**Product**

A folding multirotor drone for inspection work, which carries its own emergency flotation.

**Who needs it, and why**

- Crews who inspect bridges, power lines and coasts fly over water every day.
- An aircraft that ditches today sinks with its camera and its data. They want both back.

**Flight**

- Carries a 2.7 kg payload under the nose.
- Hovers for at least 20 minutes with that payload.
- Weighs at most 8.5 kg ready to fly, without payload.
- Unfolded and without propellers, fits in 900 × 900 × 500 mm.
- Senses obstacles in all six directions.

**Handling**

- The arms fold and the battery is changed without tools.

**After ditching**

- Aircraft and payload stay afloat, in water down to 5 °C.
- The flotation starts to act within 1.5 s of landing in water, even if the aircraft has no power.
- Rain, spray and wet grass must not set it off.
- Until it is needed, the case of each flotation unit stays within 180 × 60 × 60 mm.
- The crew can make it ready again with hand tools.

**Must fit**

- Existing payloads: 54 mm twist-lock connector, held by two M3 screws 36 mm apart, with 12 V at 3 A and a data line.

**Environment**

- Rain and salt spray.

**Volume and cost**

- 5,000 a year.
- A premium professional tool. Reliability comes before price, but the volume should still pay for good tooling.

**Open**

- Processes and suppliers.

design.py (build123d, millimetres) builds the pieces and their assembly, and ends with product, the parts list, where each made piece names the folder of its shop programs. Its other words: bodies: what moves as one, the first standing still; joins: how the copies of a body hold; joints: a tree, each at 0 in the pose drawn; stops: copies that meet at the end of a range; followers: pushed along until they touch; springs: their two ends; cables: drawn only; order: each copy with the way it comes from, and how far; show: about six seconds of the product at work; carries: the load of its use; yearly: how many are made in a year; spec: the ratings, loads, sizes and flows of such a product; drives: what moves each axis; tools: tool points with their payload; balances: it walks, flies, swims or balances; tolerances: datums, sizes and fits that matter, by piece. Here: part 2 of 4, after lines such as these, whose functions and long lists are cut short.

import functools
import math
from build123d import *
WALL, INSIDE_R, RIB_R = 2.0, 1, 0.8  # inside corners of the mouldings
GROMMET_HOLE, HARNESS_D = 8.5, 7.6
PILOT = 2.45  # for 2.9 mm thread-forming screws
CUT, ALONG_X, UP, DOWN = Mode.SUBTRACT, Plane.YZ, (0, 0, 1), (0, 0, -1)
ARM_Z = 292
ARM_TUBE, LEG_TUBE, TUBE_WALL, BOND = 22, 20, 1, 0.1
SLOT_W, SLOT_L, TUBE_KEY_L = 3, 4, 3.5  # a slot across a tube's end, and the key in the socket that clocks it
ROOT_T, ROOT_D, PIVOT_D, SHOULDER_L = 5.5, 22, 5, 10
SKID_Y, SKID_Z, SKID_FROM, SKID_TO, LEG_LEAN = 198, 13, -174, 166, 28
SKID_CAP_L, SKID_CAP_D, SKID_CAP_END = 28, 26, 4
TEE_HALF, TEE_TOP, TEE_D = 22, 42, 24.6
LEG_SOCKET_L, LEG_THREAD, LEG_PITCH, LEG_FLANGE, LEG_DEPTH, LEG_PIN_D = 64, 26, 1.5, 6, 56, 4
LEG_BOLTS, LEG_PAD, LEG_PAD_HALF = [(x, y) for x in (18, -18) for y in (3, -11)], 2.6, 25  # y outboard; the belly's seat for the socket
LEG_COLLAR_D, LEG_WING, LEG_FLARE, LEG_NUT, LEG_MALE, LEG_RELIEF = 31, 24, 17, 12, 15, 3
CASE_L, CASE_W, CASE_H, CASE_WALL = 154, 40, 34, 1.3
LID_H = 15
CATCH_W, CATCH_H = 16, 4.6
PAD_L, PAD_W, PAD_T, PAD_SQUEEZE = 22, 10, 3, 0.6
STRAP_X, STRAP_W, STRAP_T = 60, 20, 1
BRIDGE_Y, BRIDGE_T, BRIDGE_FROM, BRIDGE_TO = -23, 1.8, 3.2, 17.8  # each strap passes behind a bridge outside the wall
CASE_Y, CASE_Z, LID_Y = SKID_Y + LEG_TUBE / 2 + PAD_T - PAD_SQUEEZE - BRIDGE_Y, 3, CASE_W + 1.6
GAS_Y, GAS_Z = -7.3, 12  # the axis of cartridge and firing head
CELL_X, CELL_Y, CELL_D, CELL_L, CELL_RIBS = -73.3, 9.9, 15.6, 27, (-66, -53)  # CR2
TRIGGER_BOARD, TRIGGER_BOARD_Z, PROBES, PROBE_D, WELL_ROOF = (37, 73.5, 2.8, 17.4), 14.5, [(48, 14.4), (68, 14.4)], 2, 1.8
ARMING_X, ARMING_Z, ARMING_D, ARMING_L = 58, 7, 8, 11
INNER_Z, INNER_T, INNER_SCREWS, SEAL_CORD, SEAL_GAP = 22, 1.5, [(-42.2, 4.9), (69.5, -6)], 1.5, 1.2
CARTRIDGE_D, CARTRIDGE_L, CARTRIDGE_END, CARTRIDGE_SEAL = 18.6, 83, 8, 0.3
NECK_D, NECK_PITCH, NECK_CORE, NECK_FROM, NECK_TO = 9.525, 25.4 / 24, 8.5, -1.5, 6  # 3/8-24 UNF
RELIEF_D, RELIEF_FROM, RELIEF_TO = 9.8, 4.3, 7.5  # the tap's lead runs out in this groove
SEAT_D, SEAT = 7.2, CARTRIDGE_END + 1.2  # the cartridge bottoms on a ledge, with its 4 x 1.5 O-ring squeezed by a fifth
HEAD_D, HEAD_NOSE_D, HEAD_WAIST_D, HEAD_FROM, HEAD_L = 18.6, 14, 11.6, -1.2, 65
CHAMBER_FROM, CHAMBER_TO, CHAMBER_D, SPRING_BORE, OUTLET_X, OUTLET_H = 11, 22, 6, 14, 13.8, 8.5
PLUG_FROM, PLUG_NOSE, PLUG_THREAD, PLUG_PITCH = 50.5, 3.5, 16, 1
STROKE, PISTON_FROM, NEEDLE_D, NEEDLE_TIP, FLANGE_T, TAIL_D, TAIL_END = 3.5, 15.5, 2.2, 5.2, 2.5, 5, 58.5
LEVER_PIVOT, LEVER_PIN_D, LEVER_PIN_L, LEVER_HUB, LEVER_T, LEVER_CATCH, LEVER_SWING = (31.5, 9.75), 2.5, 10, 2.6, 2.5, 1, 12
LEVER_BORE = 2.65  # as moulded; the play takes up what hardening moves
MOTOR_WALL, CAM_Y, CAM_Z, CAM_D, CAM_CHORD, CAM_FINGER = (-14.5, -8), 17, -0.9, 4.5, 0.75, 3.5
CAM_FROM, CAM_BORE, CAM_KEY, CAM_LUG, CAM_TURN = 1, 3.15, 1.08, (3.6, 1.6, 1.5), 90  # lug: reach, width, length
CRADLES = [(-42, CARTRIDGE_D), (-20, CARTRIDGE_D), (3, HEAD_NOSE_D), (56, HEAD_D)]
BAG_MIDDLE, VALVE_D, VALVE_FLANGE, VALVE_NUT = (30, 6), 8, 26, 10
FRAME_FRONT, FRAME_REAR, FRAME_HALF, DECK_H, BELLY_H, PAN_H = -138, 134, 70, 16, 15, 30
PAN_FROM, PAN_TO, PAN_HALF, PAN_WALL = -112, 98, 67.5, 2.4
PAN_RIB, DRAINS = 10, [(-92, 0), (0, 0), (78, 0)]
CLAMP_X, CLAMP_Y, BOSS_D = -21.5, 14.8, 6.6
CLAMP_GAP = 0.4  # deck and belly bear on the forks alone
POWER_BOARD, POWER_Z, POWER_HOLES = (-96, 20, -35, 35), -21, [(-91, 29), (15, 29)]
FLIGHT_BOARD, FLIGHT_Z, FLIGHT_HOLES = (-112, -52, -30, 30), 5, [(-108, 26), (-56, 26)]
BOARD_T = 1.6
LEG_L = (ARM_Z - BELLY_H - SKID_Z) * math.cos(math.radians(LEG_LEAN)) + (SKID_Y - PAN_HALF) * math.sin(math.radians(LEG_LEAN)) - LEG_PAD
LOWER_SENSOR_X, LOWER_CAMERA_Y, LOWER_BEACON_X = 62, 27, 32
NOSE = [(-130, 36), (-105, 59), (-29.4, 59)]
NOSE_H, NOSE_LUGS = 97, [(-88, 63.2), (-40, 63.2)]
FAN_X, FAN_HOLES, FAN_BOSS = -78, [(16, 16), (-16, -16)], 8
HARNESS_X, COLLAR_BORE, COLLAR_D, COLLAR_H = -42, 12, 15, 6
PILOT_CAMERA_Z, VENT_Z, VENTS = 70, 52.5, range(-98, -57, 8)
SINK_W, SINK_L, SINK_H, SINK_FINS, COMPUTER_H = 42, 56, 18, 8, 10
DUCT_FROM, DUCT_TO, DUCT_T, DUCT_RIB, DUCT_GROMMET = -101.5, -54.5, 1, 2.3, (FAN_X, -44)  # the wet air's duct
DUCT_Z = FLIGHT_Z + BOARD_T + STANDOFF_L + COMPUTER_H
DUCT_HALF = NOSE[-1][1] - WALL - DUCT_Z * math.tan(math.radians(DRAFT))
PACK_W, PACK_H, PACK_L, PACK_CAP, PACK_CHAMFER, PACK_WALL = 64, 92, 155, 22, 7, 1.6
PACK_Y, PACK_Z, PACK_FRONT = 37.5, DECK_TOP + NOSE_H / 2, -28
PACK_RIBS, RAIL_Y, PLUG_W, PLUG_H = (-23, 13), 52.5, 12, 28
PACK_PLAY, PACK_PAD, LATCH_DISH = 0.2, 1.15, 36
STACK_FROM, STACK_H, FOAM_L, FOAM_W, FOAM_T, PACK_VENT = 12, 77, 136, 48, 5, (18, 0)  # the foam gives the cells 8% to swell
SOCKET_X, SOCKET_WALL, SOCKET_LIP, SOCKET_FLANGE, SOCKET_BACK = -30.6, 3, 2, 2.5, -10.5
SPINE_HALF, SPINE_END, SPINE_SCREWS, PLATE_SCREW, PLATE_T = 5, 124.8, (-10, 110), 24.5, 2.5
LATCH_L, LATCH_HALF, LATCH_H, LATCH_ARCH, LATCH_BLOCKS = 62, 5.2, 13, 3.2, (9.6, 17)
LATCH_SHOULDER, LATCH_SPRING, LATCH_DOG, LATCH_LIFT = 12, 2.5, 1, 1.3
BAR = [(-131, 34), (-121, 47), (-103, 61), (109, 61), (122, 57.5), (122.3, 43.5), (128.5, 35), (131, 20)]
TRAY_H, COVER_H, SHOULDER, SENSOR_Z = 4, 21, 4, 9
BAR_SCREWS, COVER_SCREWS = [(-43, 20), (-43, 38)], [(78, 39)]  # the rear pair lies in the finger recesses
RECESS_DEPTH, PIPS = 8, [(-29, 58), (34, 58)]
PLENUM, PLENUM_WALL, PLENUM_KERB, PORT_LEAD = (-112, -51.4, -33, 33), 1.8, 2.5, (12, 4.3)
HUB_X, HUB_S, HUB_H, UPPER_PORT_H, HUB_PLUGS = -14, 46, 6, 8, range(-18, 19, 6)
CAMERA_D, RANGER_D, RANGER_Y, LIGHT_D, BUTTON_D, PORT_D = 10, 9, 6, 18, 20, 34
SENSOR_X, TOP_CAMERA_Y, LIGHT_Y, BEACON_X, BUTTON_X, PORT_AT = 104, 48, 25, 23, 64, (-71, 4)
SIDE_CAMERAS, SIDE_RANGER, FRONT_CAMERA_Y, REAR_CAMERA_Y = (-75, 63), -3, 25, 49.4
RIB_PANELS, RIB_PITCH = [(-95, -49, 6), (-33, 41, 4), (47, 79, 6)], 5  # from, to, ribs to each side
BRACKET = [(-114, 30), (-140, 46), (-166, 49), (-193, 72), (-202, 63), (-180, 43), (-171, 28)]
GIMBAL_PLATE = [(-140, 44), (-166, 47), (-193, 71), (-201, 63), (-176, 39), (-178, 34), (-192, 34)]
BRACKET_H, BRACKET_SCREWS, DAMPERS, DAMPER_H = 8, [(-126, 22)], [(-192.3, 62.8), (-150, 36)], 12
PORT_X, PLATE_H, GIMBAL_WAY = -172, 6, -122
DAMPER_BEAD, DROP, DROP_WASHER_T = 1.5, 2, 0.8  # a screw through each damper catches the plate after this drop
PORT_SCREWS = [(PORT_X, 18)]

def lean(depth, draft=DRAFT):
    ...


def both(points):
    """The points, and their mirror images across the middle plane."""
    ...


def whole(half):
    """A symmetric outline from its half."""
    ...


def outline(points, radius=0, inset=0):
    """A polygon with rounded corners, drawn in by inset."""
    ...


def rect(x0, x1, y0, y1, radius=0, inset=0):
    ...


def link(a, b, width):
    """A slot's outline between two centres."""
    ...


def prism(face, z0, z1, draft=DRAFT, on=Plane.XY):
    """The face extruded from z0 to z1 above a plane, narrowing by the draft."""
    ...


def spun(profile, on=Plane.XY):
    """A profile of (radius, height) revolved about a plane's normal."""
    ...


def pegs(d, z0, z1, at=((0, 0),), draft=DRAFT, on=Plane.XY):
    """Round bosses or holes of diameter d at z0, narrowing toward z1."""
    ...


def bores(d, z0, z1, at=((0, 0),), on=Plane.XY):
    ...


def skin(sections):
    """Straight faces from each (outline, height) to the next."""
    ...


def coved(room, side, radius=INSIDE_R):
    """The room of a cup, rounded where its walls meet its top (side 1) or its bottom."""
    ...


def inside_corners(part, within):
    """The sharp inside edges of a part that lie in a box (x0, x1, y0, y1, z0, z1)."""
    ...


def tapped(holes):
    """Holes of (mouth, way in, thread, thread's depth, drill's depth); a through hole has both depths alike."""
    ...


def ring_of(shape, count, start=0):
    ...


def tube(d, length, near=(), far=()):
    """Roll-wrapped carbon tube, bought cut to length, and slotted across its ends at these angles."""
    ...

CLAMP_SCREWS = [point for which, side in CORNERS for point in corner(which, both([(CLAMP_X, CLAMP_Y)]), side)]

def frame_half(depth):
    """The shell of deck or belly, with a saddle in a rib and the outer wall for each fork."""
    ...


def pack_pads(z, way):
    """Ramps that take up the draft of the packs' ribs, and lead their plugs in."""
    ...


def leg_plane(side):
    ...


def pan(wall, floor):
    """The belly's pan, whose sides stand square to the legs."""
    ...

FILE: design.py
BELLY_TAPS = [*(((x, y, POWER_Z), DOWN, 3, 5.2, 6.5) for x, y in both(POWER_HOLES)), *(((x, y, -BELLY_H), UP, 3, 7, 7) for x, y in both(BRACKET_SCREWS))]
LEG_HOLES = [Plane(leg_plane(side).from_local_coords((x, side * y, LEG_L)) - Vector(0, 0, ARM_Z), z_dir=leg_plane(side).z_dir) for side in (1, -1) for x, y in LEG_BOLTS]


def pan_ribs():
    """Two ribs carry the legs' splaying moment across, under the power board."""
    board = POWER_BOARD[3] + 3
    side = [(board, POWER_Z - 3.5), (board + 14, -5), (FRAME_HALF - 1, -5), (FRAME_HALF - 1.4, 1 - BELLY_H), (PAN_HALF - 2, 1 - BELLY_H), (board + 3, 1 - PAN_H)]
    profile = prism(outline([*side, *((-y, z) for y, z in reversed(side))]), -20, 20, 0, ALONG_X)
    return [prism(rect(x - 1.4, x + 1.4, -80, 80), -PAN_H, 0) & profile for x in (PAN_RIB, -PAN_RIB)]


def leg_pads():
    """Flat seats for both leg sockets, which stand clear of the belly's corner and double the wall under the screws."""
    slope, top = math.radians(LEG_LEAN), WALL - BELLY_H
    side = [(PAN_HALF + (z + BELLY_H) / math.tan(slope) + LEG_PAD / math.sin(slope), z) for z in (-PAN_H, top)]
    profile = prism(outline([*side, *((-y, z) for y, z in reversed(side))]), -PAN_TO, PAN_TO, 0, ALONG_X)
    return prism(rect(-LEG_PAD_HALF, LEG_PAD_HALF, 0.8 - FRAME_HALF, FRAME_HALF - 0.8, 2), top, -PAN_H, 2) & profile


def make_belly(cast=False):
    floor = WALL - PAN_H
    with BuildPart() as belly:
        frame_half(-BELLY_H)
        add([pan(0, 0), leg_pads()])
        add(pan(PAN_WALL, WALL), mode=CUT)
        add(pan_ribs())
        add(prism(rect(-200, 200, -120, 120), -CLAMP_GAP, 1, 0), mode=CUT)
        add(pegs(2.5, floor, -PAN_H, DRAINS), mode=CUT)
        add(pegs(BOSS_D, floor, POWER_Z, both(POWER_HOLES), 2) + pegs(BOSS_D, WALL - BELLY_H, 7 - BELLY_H, both(BRACKET_SCREWS), 2))
        add(pegs(4.9, 0, -BELLY_H, CLAMP_SCREWS), mode=CUT)
        for d, at in ((CAMERA_D, both([(LOWER_SENSOR_X, LOWER_CAMERA_Y)])), (RANGER_D, both([(LOWER_SENSOR_X, RANGER_Y)])), (LIGHT_D, [(LOWER_BEACON_X, 0)])):
            add(pegs(d + BOND + 0.06, floor, -PAN_H, at), mode=CUT)
        add(pegs(GROMMET_HOLE, WALL - BELLY_H, -BELLY_H, [(GIMBAL_WAY, 0)], 0.5), mode=CUT)
        if not cast:
            add([*tapped(BELLY_TAPS), *(bores(4.5, -1, LEG_PAD + PAN_WALL + 1, on=hole)[0] for hole in LEG_HOLES)], mode=CUT)
    return belly.part


# ---------------------------------------------------------------- nose

def facing(at, way):
    """A plane on an upright wall, with x level."""
    return Plane(at, x_dir=Vector(UP).cross(Vector(way)), z_dir=way)


PILOT_CAMERA = facing((NOSE[0][0] + lean(PILOT_CAMERA_Z), 0, PILOT_CAMERA_Z), (-1, 0, 0))
PACK_SOCKETS = [facing((SOCKET_X, side * PACK_Y, NOSE_H / 2), (1, 0, 0)) for side in (1, -1)]


def socket_outline(grow):
    return rect(-PLUG_W / 2, PLUG_W / 2, -PLUG_H / 2, PLUG_H / 2, 1.5, -grow)


def nose_windows():
    """By the way that each slide draws: pilot camera, battery sockets with their seats, and air outlets."""
    outlet = lambda side: [prism(link((0, -12), (0, 12), 3.5), -3.2, 40, 0, facing((x, side * (NOSE[-1][1] - lean(VENT_Z)), VENT_Z), (0, side, 0))) for x in VENTS]
    sockets = [prism(socket_outline(grow + BOND), z, 40, 0, on) for on in PACK_SOCKETS for grow, z in ((SOCKET_WALL, -3.2), (SOCKET_WALL + SOCKET_LIP, 0))]
    return {"-X": bores(CAMERA_D + BOND, -3, 40, on=PILOT_CAMERA), "+X": sockets, "+Y": outlet(1), "-Y": outlet(-1)}


def duct_walls():
    """Two walls across the nose. With the duct floor they shut the cooling air off from the electrics; rain that it brings leaves over the outlets' sills."""
    middles = (DUCT_FROM - 0.6, DUCT_TO + 0.6)
    return [prism(rect(x - DUCT_RIB / 2, x + DUCT_RIB / 2, -60, 60), NOSE_H - WALL, DUCT_Z - 3.5, 0.5) & prism(outline(whole(NOSE), 7, WALL / 2), 0, NOSE_H) for x in middles]


def make_nose_housing():
    under = NOSE_H - WALL
    fan_bosses = [(FAN_X + x, y) for x, y in FAN_HOLES]
    with BuildPart() as nose:
        add(prism(outline(whole(NOSE), 8), 0, NOSE_H))
        add([prism(link((x, y), (x, math.copysign(58, y)), 7.4), 0, PLATE_T) for x, y in both(NOSE_LUGS)])
        add(prism(outline(whole(NOSE), 6, WALL), 0, under), mode=CUT)
        add(duct_walls() + pegs(COLLAR_D, NOSE_H, NOSE_H + COLLAR_H, [(HARNESS_X, 0)]))
        add(pegs(FAN_BORE + 3.4, under, under - FAN_BOSS, [(FAN_X, 0)]) + pegs(6.2, under, under - FAN_BOSS, fan_bosses) + pegs(6.2, under, under - 10, both(BAR_SCREWS)))
        fillet(inside_corners(nose.part, (-200, 0, -70, 70, 2 * PLATE_T, under + 0.1)), RIB_R)
        add(pegs(FAN_BORE + 0.3, under - FAN_BOSS, NOSE_H, [(FAN_X, 0)]) + pegs(COLLAR_BORE, under, NOSE_H + COLLAR_H, [(HARNESS_X, 0)]) + pegs(3.4, 0, PLATE_T, both(NOSE_LUGS)), mode=CUT)
        add(pegs(PILOT, under - FAN_BOSS, under, fan_bosses, 0.5) + pegs(PILOT, under - 10, NOSE_H, both(BAR_SCREWS), 0.5), mode=CUT)
        add([cutter for cutters in nose_windows().values() for cutter in cutters], mode=CUT)
    return nose.part


DUCT_FLOOR, DUCT_CORNER, DUCT_HOLE = (DUCT_FROM + 0.9, DUCT_TO - 0.9, 0.9 - DUCT_HALF, DUCT_HALF - 0.9), 1.5, 6


def make_duct_floor():
    """Bonded between computer and heat sink with conductive adhesive."""
    with BuildPart() as floor:
        with BuildSketch():
            add(rect(*DUCT_FLOOR, DUCT_CORNER))
            with Locations(DUCT_GROMMET):
                Circle(DUCT_HOLE / 2, mode=CUT)
        extrude(amount=DUCT_T)
    return floor.part


def make_duct_seal():
    """A channel round the floor's edge, which the nose's walls squeeze as it comes down."""
    with BuildPart() as seal:
        add(prism(rect(*DUCT_FLOOR, 1.5, -1.15), -1, DUCT_T + 1, 0))
        add([prism(rect(*DUCT_FLOOR, 0.5, 1.3), -1, DUCT_T + 1, 0), prism(rect(*DUCT_FLOOR, DUCT_CORNER), 0, DUCT_T, 0)], mode=CUT)
    return seal.part


def sink_section():
    pitch, fin = (SINK_W - 1.6) / (SINK_FINS - 1), 1.6
    points = [(SINK_W / 2, 0), (-SINK_W / 2, 0)]
    for k in range(SINK_FINS):
        x = k * pitch - SINK_W / 2
        points += [(x, 3), (x, SINK_H), (x + fin, SINK_H), (x + fin, 3)][k == 0:4 - (k == SINK_FINS - 1)]
    return points


def make_heat_sink():
    with BuildPart() as sink:
        add(prism(outline(sink_section()), -SINK_L / 2, SINK_L / 2, 0))
    return sink.part


def bare_board(size, holes, d=3.2):
    with BuildPart() as board:
        add(prism(rect(*size), 0, BOARD_T, 0))
        add(bores(d, 0, BOARD_T, holes), mode=CUT)
    return board.part


def make_power_board():
    return bare_board(POWER_BOARD, both(POWER_HOLES))


def make_flight_board():
    return bare_board(FLIGHT_BOARD, both(FLIGHT_HOLES))


# ---------------------------------------------------------------- sensor bar

SIDE_WALL = BAR[2][1] - lean(SENSOR_Z)
WALL_CAMERAS = [*(facing((x, side * SIDE_WALL, SENSOR_Z), (0, side, 0)) for side in (1, -1) for x in SIDE_CAMERAS),
                *(facing((x, side * y, SENSOR_Z), (way, 0, 0)) for x, y, way in ((BAR[0][0] + 0.2, FRONT_CAMERA_Y, -1), (BAR[4][0] - 0.2, REAR_CAMERA_Y, 1)) for side in (1, -1))]
WALL_RANGERS = [*(facing((SIDE_RANGER, side * SIDE_WALL, SENSOR_Z), (0, side, 0)) for side in (1, -1)),
                *(facing((x, 0, SENSOR_Z), (way, 0, 0)) for x, way in ((BAR[0][0] + 0.2, -1), (BAR[-1][0] - 0.2, 1)))]
TOP_LIGHTS = [*both([(SENSOR_X, LIGHT_Y)]), (BEACON_X, 0)]


def bar_windows():
    """The windows in the cover's walls, by the way that each slide draws."""
    windows = {}
    for planes, d, at in ((WALL_CAMERAS, CAMERA_D, [(0, 0)]), (WALL_RANGERS, RANGER_D, [(RANGER_Y, 0), (-RANGER_Y, 0)])):
        for on in planes:
            way = "+-"[on.z_dir.X + on.z_dir.Y < 0] + "XY"[abs(on.z_dir.Y) > 0.5]
            windows.setdefault(way, []).extend(bores(d + BOND, -2.8, 50, at, on))
            windows[way].append(prism(link(*at, d + 2.4), -0.7, 50, 0, on) if planes is WALL_RANGERS else bores(d + 2.6, -0.7, 50, on=on)[0])  # bezel
    for way, side in (("+Y", 1), ("-Y", -1)):
        ends = [(-side * x, 0) for x in SIDE_CAMERAS]
        windows[way].append(prism(link(*ends, CAMERA_D + 4.6), -0.35, 50, 0, facing((0, side * SIDE_WALL, SENSOR_Z), (0, side, 0))))  # the panel of the side's sensors
    return windows


def recesses(wall):
    """The two air scoops and the four finger recesses; with a wall, what stands under them."""
    top, cutters = COVER_H - wall, []
    dish = lambda rim, bottom, deep: skin([(outline(rim, 2 + wall, -wall), top), (outline(bottom, 1 + wall, -wall), top - deep)])
    for side in (1, -1):
        flip = lambda points: [(x, side * y) for x, y in points]
        scoop = dish(flip([(-126, 3), (-103, 3), (-103, 30), (-126, 30)]), flip([(-114, 3.5), (-103.5, 3.5), (-103.5, 29.5), (-114, 29.5)]), 3)
        grips = [dish(flip([(-31, 35), (27, 35), (21, 51), (-18, 51)]), flip([(-25, 36.5), (24, 36.5), (20, 48), (-16, 48)]), 3),
                 dish(flip([(37, 35), (86, 35), (93, 50), (30, 50)]), flip([(40, 36), (83, 36), (85, 42), (38, 42)]), RECESS_DEPTH)]
        cutters += [scoop, *(grip if wall else coved(grip, -1, RIB_R) for grip in grips)]
    return cutters


def top_ribs():
    """Fine ribs along the top, which stand off from its fittings."""
    with BuildSketch() as ribs:
        for x0, x1, count in RIB_PANELS:
            with Locations(((x0 + x1) / 2, 0)):
                with GridLocations(0, RIB_PITCH, 1, 2 * count + 1):
                    Rectangle(x1 - x0, 2)
        for at, d in ((PORT_AT, PORT_D + 4), ((BEACON_X, 0), LIGHT_D + 9.4), ((BUTTON_X, 0), BUTTON_D + 6.6)):
            with Locations(at):
                Circle(d / 2, mode=CUT)
    return [prism(face, COVER_H, COVER_H + 0.8, 0) for face in ribs.faces() if face.area > 4]


def plenum_wall():
    """Leads the air from the inlets to the fan, and keeps it from sensors and hub. Its root is rounded into the cover's roof."""
    under = COVER_H - WALL
    with BuildPart() as wall:
        add(prism(rect(*PLENUM, 4), under, WALL - TRAY_H, 0.5))
        add(prism(rect(*PLENUM, 2.4, PLENUM_WALL - 0.4), WALL - TRAY_H, under, 0.5), mode=CUT)
        add(prism(rect(*PLENUM, 6, -2), under, under + WALL / 2, 0))
        fillet(inside_corners(wall.part, (-200, 0, -80, 80, under - 0.1, under + 0.1)), RIB_R)
    return wall.part


def make_top_cover():
    top, under = COVER_H, COVER_H - WALL
    shell = lambda wall: skin([(outline(whole(BAR), 8 - wall, wall), 0), (outline(whole(BAR), 7.7 - wall, wall + lean(top - SHOULDER)), top - SHOULDER - 0.4 * wall),
                               (outline(whole(BAR), 4 - 0.4 * wall, 0.4 * wall + SHOULDER + 0.3), top - wall)])
    with BuildPart() as cover:
        add(shell(0))
        add(coved(shell(WALL), 1), mode=CUT)
        add([solid & shell(0.8) for solid in recesses(WALL)])
        fillet(inside_corners(cover.part, (-200, 200, -80, 80, 1, under + 0.1)), RIB_R)
        add(plenum_wall())
        add(prism(rect(PLENUM[1] - 3, PLENUM[1] + 1, PORT_LEAD[0] - 1.6, PORT_LEAD[0] + 1.6), WALL - TRAY_H, PORT_LEAD[1] + 1.6), mode=CUT)
        add(recesses(0) + pegs(6, top, top - RECESS_DEPTH, both(COVER_SCREWS)), mode=CUT)  # with flat seats for the screws' heads
        add(top_ribs() + pegs(3, top - 2.5, top - 0.6, both(PIPS), 10))
        add(pegs(LIGHT_D + 7, top, top + 1.5, [(BEACON_X, 0)], 25) + pegs(LIGHT_D + 4, top, top + 0.8, TOP_LIGHTS[:2], 25))
        add(pegs(9.6, under, under - 2.4, both(BAR_SCREWS)) + pegs(7, under, WALL - TRAY_H, both(BAR_SCREWS)))
        add(pegs(6.2, top, top - 2.6, both(BAR_SCREWS)) + pegs(3.5, WALL - TRAY_H, top, both(BAR_SCREWS), 0.5) + pegs(3.4, under - RECESS_DEPTH, top - RECESS_DEPTH, both(COVER_SCREWS)), mode=CUT)
        for d, at in ((CAMERA_D, both([(SENSOR_X, TOP_CAMERA_Y)])), (RANGER_D, both([(SENSOR_X, RANGER_Y)])), (LIGHT_D, TOP_LIGHTS), (BUTTON_D, [(BUTTON_X, 0)]), (PORT_D - 6, [PORT_AT])):
            add(pegs(d + BOND + 0.08, under, top + 2, at, 0.5), mode=CUT)
        add([prism(rect(-109, -104, side * 16.5 - 12.3, side * 16.5 + 12.3, 1), under - 3.5, top) for side in (1, -1)], mode=CUT)  # air inlets
        with BuildSketch() as seams:
            with Locations((SENSOR_X, 0)):
                RectangleRounded(27, 112, 13.4)
                RectangleRounded(25.6, 110.6, 12.7, mode=CUT)
            with Locations((-98, 0), (44, 0)):
                Rectangle(0.8, 64)
        add([prism(face, top - 0.4, top + 0.01, 0) for face in seams.faces()], mode=CUT)
        add([cutter for cutters in bar_windows().values() for cutter in cutters], mode=CUT)
    return cover.part


def make_top_tray():
    floor, post = WALL - TRAY_H, COVER_H - WALL - RECESS_DEPTH
    with BuildPart() as tray:
        add(skin([(outline(whole(BAR), 8), 0), (outline(whole(BAR), 7.98, 0.02), -1), (outline(whole(BAR), 5, 3), -TRAY_H)]))
        add(prism(outline(whole(BAR), 5.8, WALL + 0.2), 0, 1.5))  # lip inside the cover
        add(skin([(outline(whole(BAR), 4.7, WALL + 1.3), 1.5), (outline(whole(BAR), 4.4, WALL + 1.6), floor)]), mode=CUT)
        add([prism(rect(-20, 108, side * (RAIL_Y + 1) - 1, side * (RAIL_Y + 1) + 1), -TRAY_H, -TRAY_H - 1.8, 3) for side in (1, -1)] + pack_pads(-TRAY_H, -1))
        add(prism(rect(*PLENUM, 5.4, -1.4), floor, PLENUM_KERB) - prism(rect(*PLENUM, 4.2, -0.2), PLENUM_KERB, floor))
        add(pegs(7, floor, post, both(COVER_SCREWS)))
        add(pegs(FAN_BORE, floor, -TRAY_H, [(FAN_X, 0)]) + pegs(COLLAR_D + 0.3, floor, -TRAY_H, [(HARNESS_X, 0)]) + pegs(PILOT, post, floor + 1, both(COVER_SCREWS), 0.5), mode=CUT)
        add(pegs(3.4, floor, -TRAY_H, [*both(BAR_SCREWS), *((x, 0) for x in SPINE_SCREWS)]), mode=CUT)
    return tray.part


def make_port_cap():
    """Closes the port of the upward gimbal; its bead catches under the cover."""
    r, plug = PORT_D / 2, PORT_D / 2 - 3
    with BuildPart() as cap:
        add(spun([(0, 1.6), (r - 1, 1.4), (r, 0.5), (r, 0), (plug + 0.4, 0), (plug + 0.4, -WALL), (plug + 0.9, -WALL - 0.4), (plug + 0.9, -3), (plug - 0.4, -4), (plug - 1.8, -4), (plug - 2, -0.4), (0, -0.4)]))
    return cap.part


def make_upper_port():
    """The sealed socket under the cap; its rim is z = 0."""
    r = PORT_D / 2
    with BuildPart() as port:
        add(spun([(0, WALL - UPPER_PORT_H), (r - 1.8, WALL - UPPER_PORT_H), (r - 1.8, 0), (r, 0), (r, -UPPER_PORT_H), (0, -UPPER_PORT_H)]))
        add(prism(rect(-4, 4, -8, 8, 2), WALL - UPPER_PORT_H, -1, 0))
        add(prism(rect(-2, 2, -6, 6, 1), -1, -5, 0), mode=CUT)
    return port.part


def make_sensor_hub():
    """The leads of the bar's sensors end in the sockets round its edge; its back is z = 0."""
    half = HUB_S / 2
    with BuildPart() as hub:
        add(prism(rect(-half, half, -half, half, 2), 0, -HUB_H, 0))
        add([socket for y in HUB_PLUGS for socket in ring_of(prism(rect(half - 3, half, y - 2, y + 2), -3, -5, 0), 4)], mode=CUT)
    return hub.part


# ---------------------------------------------------------------- batteries: x outboard, z from the front toward the tail

def pack_outline(radius, inset=0):
    x, y = PACK_W / 2, PACK_H / 2
    return outline(whole([(-x, y), (x - PACK_CHAMFER, y), (x, y - PACK_CHAMFER)]), radius, inset)


def make_battery_case():
    seam = PACK_L - PACK_CAP
    with BuildPart() as case:
        add(prism(pack_outline(4), seam, 0, 0.6))
        for x in PACK_RIBS:
            for side in (1, -1):
                rib = lambda half, drop: rect(x - half, x + half, *sorted((side * (PACK_H / 2 - drop - 0.8), side * (NOSE_H / 2 - PACK_PLAY - drop))))
                add(skin([(rib(1.7, 0), seam), (rib(0.5, lean(seam - 8, 0.6)), 8)]))
        add(coved(prism(pack_outline(2.6, PACK_WALL), seam, WALL, 0.6), -1), mode=CUT)
        add([prism(socket_outline(BOND), WALL, 0), *pegs(5, WALL, 0, [PACK_VENT])], mode=CUT)
    return case.part


def make_battery_cap():
    seam = PACK_L - PACK_CAP
    with BuildPart() as cap:
        add(prism(pack_outline(4), seam, PACK_L))
        fillet(cap.edges().group_by(Axis.Z)[-1], 2.5)
        add(prism(pack_outline(2.4, PACK_WALL + 0.1), seam, seam - 2.5))  # tongue of the ultrasonic weld
        add(coved(skin([(pack_outline(1.6, PACK_WALL + 1.2), seam - 2.5), (pack_outline(1.4, PACK_WALL + 1.6), PACK_L - WALL)]), 1), mode=CUT)
        add(prism(rect(-PACK_W, PACK_W, -0.3, 0.3), PACK_L, PACK_L - 0.3, 0), mode=CUT)  # seam line
        add(skin([(rect(x - 0.3, x + 1, -0.3, 0.3), z) for x, z in ((PACK_W / 2, seam), (PACK_W / 2 - lean(PACK_CAP), PACK_L))]), mode=CUT)
        add(pegs(LATCH_DISH, PACK_L, PACK_L - 0.5, [(-PACK_Y, 0)], 30), mode=CUT)
    return cap.part


def make_cell_stack():
    """Twelve pouch cells in series behind their management board."""
    outside = lambda inset: rect(PACK_WALL + 1.8 - PACK_W / 2, PACK_W / 2 - PACK_WALL - 1.8, -STACK_H / 2, STACK_H / 2, 3, inset)
    with BuildPart() as cells:
        add(coved(prism(outside(0), STACK_FROM, PACK_L - WALL, 0), 1))
        add([prism(rect(-40, 40, y - 0.4, y + 0.4), STACK_FROM + 2, PACK_L - 6, 0) - prism(outside(1.2), 0, PACK_L, 0) for y in (k * STACK_H / 12 for k in range(-5, 6))], mode=CUT)
        add(prism(rect(-24, 24, -36, 36, 2), WALL + 3, STACK_FROM, 0))
    return cells.part


def make_cell_pad():
    with BuildPart() as pad:
        add(prism(rect(-FOAM_L / 2, FOAM_L / 2, -FOAM_W / 2, FOAM_W / 2, 3), 0, FOAM_T, 0))
    return pad.part


def make_pack_vent():
    with BuildPart() as membrane:
        add(bores(10, 0, 0.3))
    return membrane.part


def make_battery_plug():
    with BuildPart() as plug:
        add(prism(socket_outline(0), WALL, -9, 0))
        chamfer(plug.edges().group_by(Axis.Z)[0], 0.6)
        add(prism(socket_outline(3), WALL, WALL + 3, 0))
        add([prism(rect(-3.5, 3.5, y - 0.6, y + 0.6), -9, -1, 0) for y in (-9, -5, 5, 9)], mode=CUT)
    return plug.part


def make_battery_socket():
    """Its flange lies outside on the wall and stops the pack; two barbs catch behind the wall. It floats by the play of its window."""
    side, catch, floor = PLUG_W / 2 + SOCKET_WALL, NOSE[-1][0] - lean(NOSE_H / 2 + 3) - WALL - SOCKET_X, -7
    with BuildPart() as socket:
        add([prism(socket_outline(SOCKET_WALL), 0, SOCKET_BACK, 0), prism(socket_outline(SOCKET_WALL + SOCKET_LIP), 0, SOCKET_FLANGE, 0)])
        for way in (1, -1):
            span = lambda x0, x1, half: rect(*sorted((way * x0, way * x1)), -half, half)
            add(prism(span(side - 1.8, side, 3.6), 0, SOCKET_BACK + 1.5, 0), mode=CUT)
            add([prism(span(side - 1, side, 3), -0.4, SOCKET_BACK + 1.5, 0), skin([(span(side - 1, side + 0.55, 3), catch), (span(side - 1, side, 3), catch - 3)])])
        add([prism(socket_outline(0.1), SOCKET_FLANGE, floor, 0), skin([(socket_outline(0.1), SOCKET_FLANGE - 1), (socket_outline(1.1), SOCKET_FLANGE)])], mode=CUT)
        add([prism(rect(-3, 3, y - 0.55, y + 0.55), floor, 0.5, 0) for y in (-9, -5, 5, 9)])
    return socket.part


SPINE_TAPS = [*(((x, side * NOSE_H / 2, 0), (0, -side, 0), 3, 7, 8.5) for side in (1, -1) for x in SPINE_SCREWS),
              *(((SPINE_END, side * PLATE_SCREW, 0), (-1, 0, 0), 3, 7, 8.5) for side in (1, -1)), ((SPINE_END, 0, 0), (-1, 0, 0), 4, 10, 12)]


def make_spine(cast=False):
    """Stands between the batteries, and ties the bar to the deck. Its y is upright."""
    half, front = NOSE_H / 2, PACK_FRONT + 1
    bays = [(front + 4 + k * 44, front + 44 + k * 44) for k in range(3)]
    with BuildPart() as spine:
        for side in (1, -1):
            add(prism(rect(front, SPINE_END, -half, half, 1.5), 0, side * SPINE_HALF))
            add(prism(rect(front, SPINE_END, -half, half, 1, WALL + 0.2), side * SPINE_HALF, side * 0.9, 2), mode=CUT)
        for at, way, d, _, drilled in SPINE_TAPS:
            boss = link(Vector(at) + Vector(way) * 3.5, Vector(at) + Vector(way) * drilled, BOSS_D)
            add([prism(boss, 0, side * (d / 2 + 1.5), 2) for side in (1, -1)])
        add([prism(rect(x0 + 4, x1, -half + 15, half - 15, 6), 1, -1) for x0, x1 in bays], mode=CUT)
        if not cast:
            add(tapped(SPINE_TAPS), mode=CUT)
    return spine.part

def make_latch_plate():
    """Locked, the latch lies between two dogs."""
    with BuildPart() as plate:
        add(prism(rect(-SPINE_HALF, SPINE_HALF, -NOSE_H / 2 + 0.6, NOSE_H / 2 - 0.6, 1), 0, PLATE_T))  # its ends leave room for the gate's vestige
        for span in (LATCH_BLOCKS, [-y for y in LATCH_BLOCKS[::-1]]):
            add(prism(rect(-4.5, 4.5, *span, 1.5), PLATE_T, PLATE_T + LATCH_ARCH - 0.3, 3))
            add(prism(rect(-4.5, 4.5, *span, 0.6, WALL), 0, LATCH_ARCH), mode=CUT)
        add([prism(rect(-4.5, 4.5, y - 1.1, y + 1.1), PLATE_T, PLATE_T + LATCH_DOG) for _, y in both([(0, LATCH_HALF + 1.25)])])
        add([prism(rect(-6, 6, y - 0.3, y + 0.3), PLATE_T, PLATE_T - 0.3, 0) for y in (32.5, -32.5)], mode=CUT)  # seams
        add(pegs(PIVOT_D + 0.2, 0, PLATE_T), mode=CUT)
        with Locations(*((x, y, PLATE_T) for x, y in both([(0, PLATE_SCREW)]))):
            CounterSinkHole(1.7, 3.4, counter_sink_angle=90)
        add([prism(rect(-2.2, 2.2, y - 0.7, y + 0.7), PLATE_T, 1.3) for y in (-38, -41, -44)], mode=CUT)
    return plate.part


def make_battery_latch():
    """Its feet lie on both packs. Pulled off the dogs against its spring and turned upright, it arches over the plate's blocks and frees them."""
    floor, half, tip = LATCH_SHOULDER - PLATE_T - LATCH_SPRING, LATCH_HALF, LATCH_L / 2
    rim = floor + LATCH_SPRING - LATCH_LIFT
    with BuildPart() as latch:
        add(prism(rect(-tip, tip, -half, half, 3), LATCH_ARCH, floor))
        add(prism(rect(-7.6, 7.6, -half, half, 1), LATCH_ARCH, 0))
        for side in (1, -1):
            span = lambda start, end, width, radius: rect(*sorted((side * start, side * end)), -width, width, radius)
            add(prism(span(LATCH_BLOCKS[1] + 1.4, tip, half, 3), LATCH_ARCH, 0.2))
            add(skin([(span(5, tip - 1.5, 4.8, 1.5), floor), (span(5.2, tip - 12, 3.6, 1.5), LATCH_H)]))
            add(skin([(span(10, tip - 2.2, 3, 1), 0), (span(10.2, tip - 3.8, 2.7, 1), floor - 0.6), (span(10.4, tip - 12.4, 1.9, 1), LATCH_H - WALL)]), mode=CUT)
        add(pegs(2 * half - 0.2, floor, rim))  # meets the screw's head before the spring is solid
        add(bores(PIVOT_D + 0.2, 0, floor) + bores(8.2, floor, rim), mode=CUT)
    return latch.part


# ---------------------------------------------------------------- gimbal mount

def make_gimbal_bracket():
    with BuildPart() as bracket:
        add(prism(outline(whole(BRACKET), 4), BRACKET_H, 0))
        add(prism(outline(whole(BRACKET), 2.4, 1.5), BRACKET_H, WALL), mode=CUT)
        add([prism(rect(x - 0.8, x + 0.8, -half, half), WALL, BRACKET_H) for x, half in ((-141, 45), (-161, 47.6))])
        add(pegs(7.4, WALL, BRACKET_H, both(BRACKET_SCREWS)))
        fillet(inside_corners(bracket.part, (-210, 0, -80, 80, WALL - 0.1, BRACKET_H - 0.1)), RIB_R)
        add(pegs(3.6, BRACKET_H, 0, both(BRACKET_SCREWS)) + pegs(6, WALL, 0, both(DAMPERS)) + pegs(7, WALL, 0, [(GIMBAL_WAY, 0)]), mode=CUT)
    return bracket.part


def make_gimbal_plate():
    with BuildPart() as plate:
        add(prism(outline(whole(GIMBAL_PLATE), 2.5), -PLATE_H, 0))
        add(prism(outline(whole(GIMBAL_PLATE), 1, 1.5), -PLATE_H, -WALL), mode=CUT)
        add(pegs(7.4, -WALL, -PLATE_H, both(PORT_SCREWS)))
        add(pegs(3.6, -PLATE_H, 0, both(PORT_SCREWS)) + pegs(6, -WALL, 0, both(DAMPERS)), mode=CUT)
    return plate.part


def make_damper():
    half = DAMPER_H / 2
    side = [(2.2, half + WALL + DAMPER_BEAD), (3.9, half + WALL + 0.6), (3.9, half + WALL), (3, half + WALL), (3, half), (4.8, half), (6.2, half / 2), (6.6, 0)]
    with BuildPart() as damper:
        add(spun([*side, *((r, -z) for r, z in side[-2::-1]), (1.9, -half - WALL - DAMPER_BEAD), (1.9, -half), (4, 0), (1.9, half), (1.9, half + WALL + DAMPER_BEAD)]))
    return damper.part


def make_gimbal_port():
    """Twist-lock socket of the payload."""
    with BuildPart() as port:
        add(spun([(4, 0), (27, 0), (27, -12), (25, -15), (22, -15), (22, -8), (4, -8)]))
        add(bores(3, 0, -7, both([(0, PORT_SCREWS[0][1])])), mode=CUT)
    return port.part


# ---------------------------------------------------------------- legs

SOCKET_TAPS = [((x, y, 0), DOWN, 4, LEG_FLANGE, LEG_FLANGE) for x, y in LEG_BOLTS]
LEG_PIN_Z = 1.2 - LEG_SOCKET_L  # the pin stands proud of the mouth, so that the collar bears on it alone
SOCKET_NOSE = [(LEG_THREAD / 2 - less, z - LEG_SOCKET_L) for less, z in ((0.95, 0), (0.95, LEG_RELIEF + 1.5), (0, LEG_RELIEF + 2.5), (0, LEG_MALE))]
SOCKET_BORE = [((LEG_TUBE + BOND) / 2 + more, z - LEG_SOCKET_L) for more, z in ((0.5, 0), (0, 0.5), (0, LEG_DEPTH))]


def make_leg_socket(cast=False):
    """The strut butts on its floor; the notches in its mouth clock the strut's cross pin. The inner screws hold the leg's splay, with 290 N each at 91 N on the skid."""
    r, floor = LEG_TUBE / 2 + BOND / 2, LEG_DEPTH - LEG_SOCKET_L
    nose = [(LEG_THREAD / 2 + 0.3, -LEG_SOCKET_L)] if cast else SOCKET_NOSE[::-1]
    bore = [(r - 0.7 + lean(LEG_DEPTH, 0.55), -LEG_SOCKET_L), (r - 0.7, floor)] if cast else SOCKET_BORE
    with BuildPart() as socket:
        add(spun([(r - 2, 0), (14.4, 0), (13.6, LEG_MALE - LEG_SOCKET_L), *nose, *bore, (r - 1.8, floor)]))
        add([prism(link(Vector(bolt).normalized() * 13.5, bolt, 10), 0, -LEG_FLANGE, 2) for bolt in LEG_BOLTS])
        add(prism(rect(-15, 15, -2.15, 2.15), -LEG_SOCKET_L, LEG_PIN_Z + 2.6), mode=CUT)
        if not cast:
            add(tapped(SOCKET_TAPS), mode=CUT)
    return socket.part


def make_leg_collar(moulded=False):
    """Its lip draws the strut's cross pin home. z from the lip."""
    r, thread, core = LEG_COLLAR_D / 2, LEG_THREAD / 2, (LEG_THREAD - LEG_PITCH) / 2
    bore = [(core, 0), *([(core + lean(LEG_NUT, 0.55), LEG_NUT)] if moulded else [(core + 0.03, LEG_RELIEF), (thread, LEG_RELIEF), (thread, LEG_NUT)])]
    with BuildPart() as collar:
        add(spun([*bore, (r, LEG_NUT), (r - 0.3, -2), (12, -LEG_FLARE), (LEG_TUBE / 2 + 0.4, -LEG_FLARE), (LEG_TUBE / 2 + 0.2, 0)]))
        add([prism(link((side * (r + 0.8), 0), (side * (LEG_WING - 1.8), 0), 3.6), LEG_NUT, 0) for side in (1, -1)])
    return collar.part


def tee_cores():
    r = LEG_TUBE / 2 + BOND / 2
    arm = lambda z0, z1, on: spun([(0, z0), (r, z0), (r + lean(abs(z1 - z0), 0.55), z1), (0, z1)], on)
    up = facing((0, 0, 0), (0, 1, 0))
    key = prism(rect(-TEE_D, TEE_D, 0.03 - SLOT_W / 2, SLOT_W / 2 - 0.03), TEE_D / 2, TEE_D / 2 + TUBE_KEY_L - 0.5, 0, up)
    return {"+X": [arm(0, 60, ALONG_X)], "-X": [arm(0, -60, ALONG_X)], "+Y": [arm(TEE_D / 2, 80, up) - key]}


def make_leg_tee():
    """Its y runs up the strut, whose slot sits on a key: the skid lies parallel to the cross pin."""
    up = facing((0, 0, 0), (0, 1, 0))
    with BuildPart() as tee:
        add(spun([(0, -TEE_HALF - 0.3), (TEE_D / 2, -TEE_HALF), (TEE_D / 2, TEE_HALF), (0, TEE_HALF + 0.3)], ALONG_X))
        add(spun([(0, 0), (TEE_D / 2 - 0.2, 0), (TEE_D / 2 - 0.2, TEE_TOP), (0, TEE_TOP + 0.3)], up))
        add([core for cores in tee_cores().values() for core in cores], mode=CUT)
    return tee.part


def make_skid_cap():
    r, bore = SKID_CAP_D / 2, LEG_TUBE / 2 - 0.4
    with BuildPart() as cap:
        add(spun([(0, 0), (r - 1, 0), (r, 1), (r - 1.3, SKID_CAP_L), (bore + 0.7, SKID_CAP_L), (bore, SKID_CAP_L - 1.5), (bore, SKID_CAP_END), (0, SKID_CAP_END)]))
    return cap.part


STRUT_L = LEG_L + LEG_DEPTH - LEG_SOCKET_L - TEE_D / 2


def make_strut():
    with BuildPart() as strut:
        add(tube(LEG_TUBE, STRUT_L, [0]))
        add(bores(LEG_PIN_D + BOND / 2, -15, 15, [(0, LEG_L + LEG_PIN_Z - TEE_D / 2)], ALONG_X), mode=CUT)
    return strut.part


def make_skid():
    return tube(LEG_TUBE, SKID_TO - SKID_FROM - 2 * SKID_CAP_END)


# ---------------------------------------------------------------- float case

def catch_windows():
    on = facing((0, -CASE_W / 2, CASE_H - CATCH_H + 1), (0, -1, 0))
    return [prism(rect(x - CATCH_W / 2 - 0.5, x + CATCH_W / 2 + 0.5, -0.9, 0.9), -2.6, 30, 0, on) for x in (STRAP_X, -STRAP_X)]


def strap_ways():
    """The slot between each bridge and the wall."""
    return [prism(rect(x - STRAP_W / 2 - 1.2, x + STRAP_W / 2 + 1.2, BRIDGE_Y + BRIDGE_T - 0.2, 1 - CASE_W / 2), -5, BRIDGE_TO, 0.5) for x in (STRAP_X, -STRAP_X)]


def lid_catches():
    """Two barbs, ramped both ways, which the filling bag forces out of their windows."""
    edge = LID_Y + CASE_W / 2
    barb = outline([(edge - inset, CASE_H + z) for inset, z in ((1.5, 0), (1.5, CATCH_H - 1.8), (0.8, CATCH_H - 1.1), (1.6, CATCH_H), (2.3, CATCH_H), (2.4, 0))])
    return [solid for x in (STRAP_X, -STRAP_X) for solid in (prism(barb, x - CATCH_W / 2, x + CATCH_W / 2, 0, ALONG_X),
            prism(rect(x - CATCH_W / 2 - 0.4, x + CATCH_W / 2 + 0.4, edge - 2.6, edge - 0.8), CASE_H - LID_H + 1, CASE_H))]


PAD_SEATS = [facing((x, BRIDGE_Y, SKID_Z - CASE_Z), (0, -1, 0)) for x in (STRAP_X, -STRAP_X)]
ARMING_SEAT = facing((ARMING_X, CASE_W / 2 - lean(CASE_H - ARMING_Z - ARMING_D / 2 - 1), ARMING_Z), (0, 1, 0))


def pad_rims():
    """Each grip pad is pressed into a rim on its bridge."""
    pad = lambda grow: rect(-PAD_L / 2, PAD_L / 2, -PAD_W / 2, PAD_W / 2, 1.5 + grow, -grow)
    return [prism(Face(pad(0.9).outer_wire(), [pad(-0.1).outer_wire()]), -0.3, 1.5, 0, seat) for seat in PAD_SEATS]


def arming_hole():
    return bores(ARMING_D - 0.08, -2, 40, on=ARMING_SEAT)


def wells():
    """Each probe hangs in the roof of a well of its own, out of reach of grass, rain and fingers. Water rises into it from below, and the air leaves by a slit."""
    return [prism(rect(x - half, x + half, *span, radius), 0, TRIGGER_BOARD_Z - WELL_ROOF)
            for x, y in PROBES for half, span, radius in ((2.8, (y - 2.8, y + 3.2), 1.5), (0.9, (y, CASE_W), 0))]


def cradled():
    """The room of cartridge, head and cell in the ribs."""
    rooms = [bores(d, x - 2, x + 2, [(GAS_Y, GAS_Z)], ALONG_X)[0] for x, d in CRADLES]
    return rooms + bores(CELL_D, CELL_X, CELL_X + CELL_L, [(CELL_Y, GAS_Z)], ALONG_X)


def cross_rib(x, y0, y1, z0, z1):
    return prism(rect(x - 0.65, x + 0.65, y0, y1), z0, z1, 0.6)


def lever_stop():
    """The rib that catches the sear lever as it flies open."""
    (x, y), top = LEVER_ARM[-1], GAS_Z + 3
    at = Vector(LEVER_PIVOT) + Vector(x, y).rotate(Axis.Z, -LEVER_SWING) + Vector(0, GAS_Y - lean(GAS_Z - LEVER_T / 2 - CASE_WALL, 0.6))
    return prism(rect(at.X - 0.3, at.X + 1.7, at.Y, CASE_W / 2 - 1), CASE_WALL, top, 0.6)


def make_float_case():
    """Tub and lid on a living hinge, lying open as the bag leaves it. Under the inner cover the tub is watertight."""
    x, y, floor = CASE_L / 2, CASE_W / 2, CASE_WALL
    lid, inner, bridge = LID_Y, y - 1, STRAP_W / 2 + 2.6
    with BuildPart() as case:
        add([prism(rect(at - bridge, at + bridge, BRIDGE_Y, -inner), BRIDGE_FROM, BRIDGE_TO, 0) for at in (STRAP_X, -STRAP_X)])
        add(strap_ways(), mode=CUT)
        for middle, bottom in ((0, 0), (lid, CASE_H - LID_H)):
            add(prism(rect(-x, x, middle - y, middle + y, 5), CASE_H, bottom))
            add(prism(rect(-x, x, middle - y, middle + y, 5 - CASE_WALL, CASE_WALL), CASE_H, bottom + CASE_WALL), mode=CUT)
        add(prism(rect(12 - x, x - 12, y - 0.5, lid - y + 0.5), CASE_H, CASE_H - 0.4, 0))
        add(lid_catches() + pad_rims())
        add([cross_rib(at, -inner, 3, floor, GAS_Z - 4.5) for at, _ in CRADLES] + [cross_rib(at, 3.5, inner, floor, GAS_Z - 4) for at in CELL_RIBS])
        add([cross_rib(CELL_X + CELL_L + 0.7, CELL_Y - 1, CELL_Y + 5, floor, GAS_Z), prism(rect(1 - x, CELL_X, CELL_Y - 0.65, CELL_Y + 0.65), floor, GAS_Z, 0.6), lever_stop()])
        add(pegs(5.2, floor, INNER_Z, INNER_SCREWS, 0.6) + [prism(rect(u - 4.1, u + 4.1, v - 4.1, inner + 0.2, 1), floor, TRIGGER_BOARD_Z) for u, v in PROBES])
        add(cradled() + wells() + catch_windows() + arming_hole(), mode=CUT)
        add(pegs(1.7, INNER_Z, INNER_Z - 7, INNER_SCREWS, 0.5) + bores(PROBE_D, 0, TRIGGER_BOARD_Z, PROBES), mode=CUT)
    return case.part


SEAL_Z, VALVE_GLAND, INNER_GATE = INNER_Z - 0.9, 1.8, CASE_L / 2 - 2.1


def seal_line(inset):
    """The tub's inner wall at the cover's seal, drawn in by inset."""
    inset += CASE_WALL + lean(CASE_H - SEAL_Z)
    return rect(-CASE_L / 2, CASE_L / 2, -CASE_W / 2, CASE_W / 2, 5 - inset, inset)


def make_inner_cover():
    """Holds the mechanism down in its ribs, and seals it off from the bag's room."""
    top, valve = INNER_Z + INNER_T, [(OUTLET_X, GAS_Y)]
    with BuildPart() as cover:
        add(prism(seal_line(0.15), INNER_Z, top))
        add(prism(rect(-CASE_L, INNER_GATE, -CASE_W, CASE_W), INNER_Z, top), mode=Mode.INTERSECT)  # room for the gate's vestige
        add(prism(Face(seal_line(SEAL_GAP).outer_wire(), [seal_line(SEAL_GAP + 1.1).outer_wire()]), INNER_Z, SEAL_Z - 1.3, 0))
        add([cross_rib(at, GAS_Y - 5.5, GAS_Y + 5.5, INNER_Z, GAS_Z + 5) for at, _ in CRADLES])
        add([cross_rib(at, CELL_Y - 4.5, CELL_Y + 4.5, INNER_Z, GAS_Z + 5) for at in CELL_RIBS])
        add(pegs(VALVE_D + 2 * SEAL_GAP + 2.6, top, top + VALVE_GLAND, valve))
        add([*cradled(), *pegs(VALVE_D + 0.3, INNER_Z, top, valve), *bores(VALVE_D + 2 * SEAL_GAP, top, top + VALVE_GLAND, valve), *pegs(2.5, INNER_Z, top, INNER_SCREWS)], mode=CUT)
    return cover.part


def make_cover_seal():
    path = seal_line(SEAL_GAP / 2).outer_wire()
    with BuildPart() as seal:
        with BuildSketch(Plane(path @ 0, z_dir=path % 0)):
            Circle(SEAL_CORD / 2)
        sweep(path=path)
    return seal.part


def make_arming_button():
    """With the check lamp in its cap; its bezel seats on z = 0, and its bead snaps behind the wall."""
    r, bead = ARMING_D / 2, -CASE_WALL - 0.2
    with BuildPart() as button:
        add(spun([(0, 1.2), (r - 1.2, 1.2), (r - 1.2, 0.6), (r - 0.8, 0.6), (r - 0.8, 1.6), (r + 0.4, 1.6), (r + 1, 0.8), (r + 1, 0),
                  (r, 0), (r, bead), (r + 0.3, bead), (r - 0.2, bead - 2), (r - 0.2, 0.5 - ARMING_L), (r - 0.7, -ARMING_L), (0, -ARMING_L)]))
    return button.part


def make_grip_pad():
    with BuildPart() as pad:
        add(prism(rect(-PAD_L / 2, PAD_L / 2, -PAD_W / 2, PAD_W / 2, 1.5), 0, PAD_T, 0))
    return pad.part


def make_strap():
    """Webbing, drawn tight round the skid and a bridge of the case."""
    y, z, back = SKID_Y - CASE_Y, SKID_Z - CASE_Z, BRIDGE_Y + BRIDGE_T
    with BuildSketch() as held:
        with Locations((y, z)):
            Circle(LEG_TUBE / 2)
        Polygon((y + 2, z - 9.7), (BRIDGE_Y, BRIDGE_FROM), (back, BRIDGE_FROM), (back, BRIDGE_TO), (BRIDGE_Y, BRIDGE_TO), (y + 2, z + 9.7), align=None)
    with BuildPart() as strap:
        add(prism(Face(held.wire().offset_2d(STRAP_T), [held.wire()]), -STRAP_W / 2, STRAP_W / 2, 0, ALONG_X))
    return strap.part


def make_buckle():
    with BuildPart() as buckle:
        add(prism(rect(-13, 13, -8, 8, 2), 0, 5, 0))
        add([prism(rect(-10.5, 10.5, y - 1, y + 1), 0, 5, 0) for y in (-5, 5)], mode=CUT)
    return buckle.part


def make_trigger_board():
    return bare_board(TRIGGER_BOARD, PROBES, PROBE_D + 0.1)


# ---------------------------------------------------------------- inflator: turned pieces have z along the gas axis; head and lever have x along it, and z up

PORT = ((OUTLET_X, 0, OUTLET_H), DOWN, 5, 7, 7)
RING_LEAD, PLUG_CORE, PLUG_TAPPED = 0.4, PLUG_THREAD - PLUG_PITCH, PLUG_FROM + 1.6
HEAD = [(HEAD_NOSE_D / 2 - 0.5, HEAD_FROM), (HEAD_NOSE_D / 2, HEAD_FROM + 0.5), (HEAD_NOSE_D / 2, SEAT - 0.6), (HEAD_WAIST_D / 2, SEAT + 0.8), (HEAD_WAIST_D / 2, CHAMBER_TO - 5),
        (HEAD_D / 2, CHAMBER_TO - 2.5), (HEAD_D / 2, HEAD_L - 0.4), (HEAD_D / 2 - 0.4, HEAD_L)]
HEAD_BORE = [(NECK_D / 2, HEAD_FROM), (NECK_D / 2, RELIEF_FROM), (RELIEF_D / 2, RELIEF_FROM), (RELIEF_D / 2, RELIEF_TO), (NECK_CORE / 2, RELIEF_TO), (NECK_CORE / 2, CARTRIDGE_END),
             (SEAT_D / 2, CARTRIDGE_END), (SEAT_D / 2, SEAT), (1.5, SEAT), (1.5, CHAMBER_FROM), (CHAMBER_D / 2, CHAMBER_FROM), (CHAMBER_D / 2, CHAMBER_TO - RING_LEAD),
             (CHAMBER_D / 2 + RING_LEAD, CHAMBER_TO), (SPRING_BORE / 2, CHAMBER_TO), (SPRING_BORE / 2, PLUG_FROM), (PLUG_CORE / 2, PLUG_FROM), (PLUG_CORE / 2, PLUG_TAPPED),
             (PLUG_THREAD / 2, PLUG_TAPPED), (PLUG_THREAD / 2, HEAD_L)]
FLANGE_R, COCKED, GUIDE_D = SPRING_BORE / 2 - 0.07, STROKE + 0.2, 6.5
TRIGGER_SEAT = Plane((MOTOR_WALL[0], CAM_Y, CAM_Z), x_dir=UP, z_dir=(1, 0, 0))
TRIGGER_APART, CAM_JOURNAL = 9, MOTOR_WALL[1] - MOTOR_WALL[0]  # the motor's two M1.6 threads, centre to centre
TRIGGER_SCREWS = [(TRIGGER_APART / 2, 0), (-TRIGGER_APART / 2, 0)]

# The lever as cocked, from its pivot. The striker's 410 N act on the nose 3.3 beside the pivot, and the arm is 38 long: 36 N lie on the cam.
CATCH_X, CATCH_Y = CHAMBER_TO + STROKE - LEVER_PIVOT[0], FLANGE_R - LEVER_CATCH - LEVER_PIVOT[1]
TIP_X, TIP_Y = MOTOR_WALL[1] + 0.4 - LEVER_PIVOT[0], CAM_Y - CAM_D / 2 - 0.1 - LEVER_PIVOT[1]
LEVER_NOSE = [(0, LEVER_HUB), (0, -LEVER_HUB), (CATCH_X, -LEVER_HUB), (CATCH_X, CATCH_Y), (CATCH_X - 2, CATCH_Y), (CATCH_X - 5, CATCH_Y + 2.3)]
LEVER_ARM = [(TIP_X, TIP_Y - 3), (TIP_X, TIP_Y), (TIP_X + 4, TIP_Y)]


def lever_slot():
    """It opens into the striker's bore. The lever's tip lies on its floor when cocked."""
    floor = [(LEVER_HUB + 0.4, 25), (LEVER_HUB + 0.3, CATCH_Y - 0.3), (CATCH_X - 2.5, CATCH_Y - 0.3), (CATCH_X - 5.3, CATCH_Y + 2), LEVER_ARM[0], (TIP_X - 0.6, TIP_Y - 2.9), (TIP_X - 0.9, 25)]
    half = LEVER_T / 2 + 0.1
    wedge = prism(outline(whole([(0, half - lean(8, 0.6)), (40, half + lean(32, 0.6))])), -20, 50, 0, ALONG_X)
    return Pos(*LEVER_PIVOT) * prism(outline(floor), -5, 5, 0) & wedge


def lug_pocket():
    """Its flanks stop the cam's lug at both ends of the turn."""
    reach, width, length = CAM_LUG
    flank = [Vector(along, width / 2 + 0.03).rotate(Axis.Z, CAM_TURN / 2 - 90) for along in (0, reach + 0.4)]
    half = [(flank[0].X, flank[0].Y), (flank[1].X, flank[1].Y), (1.7, -reach - 0.4)]
    return prism(outline([*half, *((-x, y) for x, y in reversed(half))]), 0, CAM_FROM + length + 0.15, 0.5, TRIGGER_SEAT)


def head_cores():
    """By the way that each slide draws: the cartridge's end with the motor's seat, the striker's end, and the lever's slot."""
    front = spun([(0, -40), (HEAD[0][0], -40), HEAD[0], (3.9, HEAD_FROM), (3.6, CARTRIDGE_END - 0.5), (0, CARTRIDGE_END - 0.5)], ALONG_X)
    rear = spun([(0, CHAMBER_FROM + 0.6), (2.3, CHAMBER_FROM + 0.6), (2.6, CHAMBER_TO + 0.4), (6.1, CHAMBER_TO + 0.4), (6.8, PLUG_FROM + 0.4), (7.1, HEAD_L), HEAD[-1], (HEAD[-1][0], 95), (0, 95)], ALONG_X)
    seat = prism(rect(-8, 8, -7, 8.4), 0, -30, 0, TRIGGER_SEAT) + lug_pocket()
    return {"-X": [front, seat], "+X": [rear], "+Y": [lever_slot() - rear]}


def make_firing_head(cast=False):
    """The cartridge's seat, the pin's chamber with its outlet and the striker's bore; beside them, the frame that carries lever, cam and motor."""
    clear, (x, y) = CARTRIDGE_D / 2 + 0.5, LEVER_PIVOT
    cheeks = outline([(MOTOR_WALL[1] - 1, clear), (HEAD_FROM + 0.6, 6.6), (SEAT, 4), (x + 5, 4), (x + 5, y + 3.6), (MOTOR_WALL[1] - 1, y + 3.6)])
    wall = rect(MOTOR_WALL[0] - 1, MOTOR_WALL[1], clear, CAM_Y + 5.5)
    with BuildPart() as head:
        add(spun([(0, HEAD_FROM), *HEAD, (0, HEAD_L)], ALONG_X))
        for side in (1, -1):
            add([prism(cheeks, 0, side * 4), prism(wall, 0, CAM_Z + side * 6.5), *pegs(6.6, 0, side * LEVER_PIN_L / 2, [LEVER_PIVOT])])
        add(pegs(8.6, 0, OUTLET_H, [(OUTLET_X, 0)]))
        add([core for cores in head_cores().values() for core in cores], mode=CUT)
        if not cast:
            add([spun([(0, HEAD_FROM), *HEAD_BORE, (0, HEAD_L)], ALONG_X), *tapped([PORT]), *bores(LEVER_PIN_D - 0.02, -8, 8, [LEVER_PIVOT])], mode=CUT)
            add(bores(CAM_D + 0.05, 0, CAM_JOURNAL, on=TRIGGER_SEAT) + bores(1.8, 0, CAM_JOURNAL, TRIGGER_SCREWS, TRIGGER_SEAT), mode=CUT)
    return head.part


PLUG_HOLES = [(0, 5), (0, -5)]
PLUG = [(PLUG_CORE / 2 - 0.15, PLUG_FROM), (PLUG_CORE / 2 - 0.15, PLUG_FROM + PLUG_NOSE), (PLUG_THREAD / 2, PLUG_FROM + PLUG_NOSE + 0.65), (PLUG_THREAD / 2, HEAD_L)]


def make_spring_plug():
    """It meets the free spring 9 turns before its nose lands in the head; screwing it home behind the latched striker cocks the inflator."""
    with BuildPart() as plug:
        add(spun([(TAIL_D / 2 + 0.05, PLUG_FROM), *PLUG, (TAIL_D / 2 + 0.05, HEAD_L)]))
        add(bores(2, PLUG_FROM, HEAD_L, PLUG_HOLES), mode=CUT)  # for a pin spanner
    return plug.part


STRIKER = [(FLANGE_R, CHAMBER_TO), (FLANGE_R, CHAMBER_TO + FLANGE_T), (GUIDE_D / 2, CHAMBER_TO + FLANGE_T), (GUIDE_D / 2, PLUG_FROM - COCKED),
           (TAIL_D / 2 - 0.02, PLUG_FROM - COCKED), (TAIL_D / 2 - 0.02, TAIL_END - 0.6), (TAIL_D / 2 - 0.6, TAIL_END)]


def make_striker():
    """The lever's nose catches the rim of its flange; its tail runs in the plug."""
    with BuildPart() as striker:
        add(spun([(0, CHAMBER_TO), *STRIKER, (0, TAIL_END)]))
    return striker.part


RING_AT, RING_R, PISTON_R, WAIST_R = 17.6, 2.15, CHAMBER_D / 2 - 0.04, 0.65
WAIST, RING_GROOVE = (NEEDLE_TIP + 1.6, NEEDLE_TIP + 3.6), (RING_AT - 0.7, RING_AT + 0.7)
NEEDLE = [(0.15, NEEDLE_TIP), (NEEDLE_D / 2, NEEDLE_TIP + 1.3), (NEEDLE_D / 2, PISTON_FROM), (PISTON_R, PISTON_FROM), (PISTON_R, CHAMBER_TO)]


def make_piercing_pin():
    """Its point passes right through the seal, and the gas leaves round the waist behind it."""
    with BuildPart() as pin:
        add(spun([(0, NEEDLE_TIP), *NEEDLE, (0, CHAMBER_TO)]))
        add([spun([(r, z0), (4, z0), (4, z1), (r, z1)]) for r, (z0, z1) in ((WAIST_R, WAIST), (RING_R, RING_GROOVE))], mode=CUT)
    return pin.part


def make_sear_lever():
    """The striker's own force swings it open, once the cam lets its tip pass."""
    with BuildPart() as lever:
        with BuildSketch():
            add(outline([*LEVER_NOSE, *LEVER_ARM]))
            Circle(LEVER_HUB)
            Circle(LEVER_BORE / 2, mode=CUT)
        extrude(amount=LEVER_T / 2, both=True)
    return lever.part
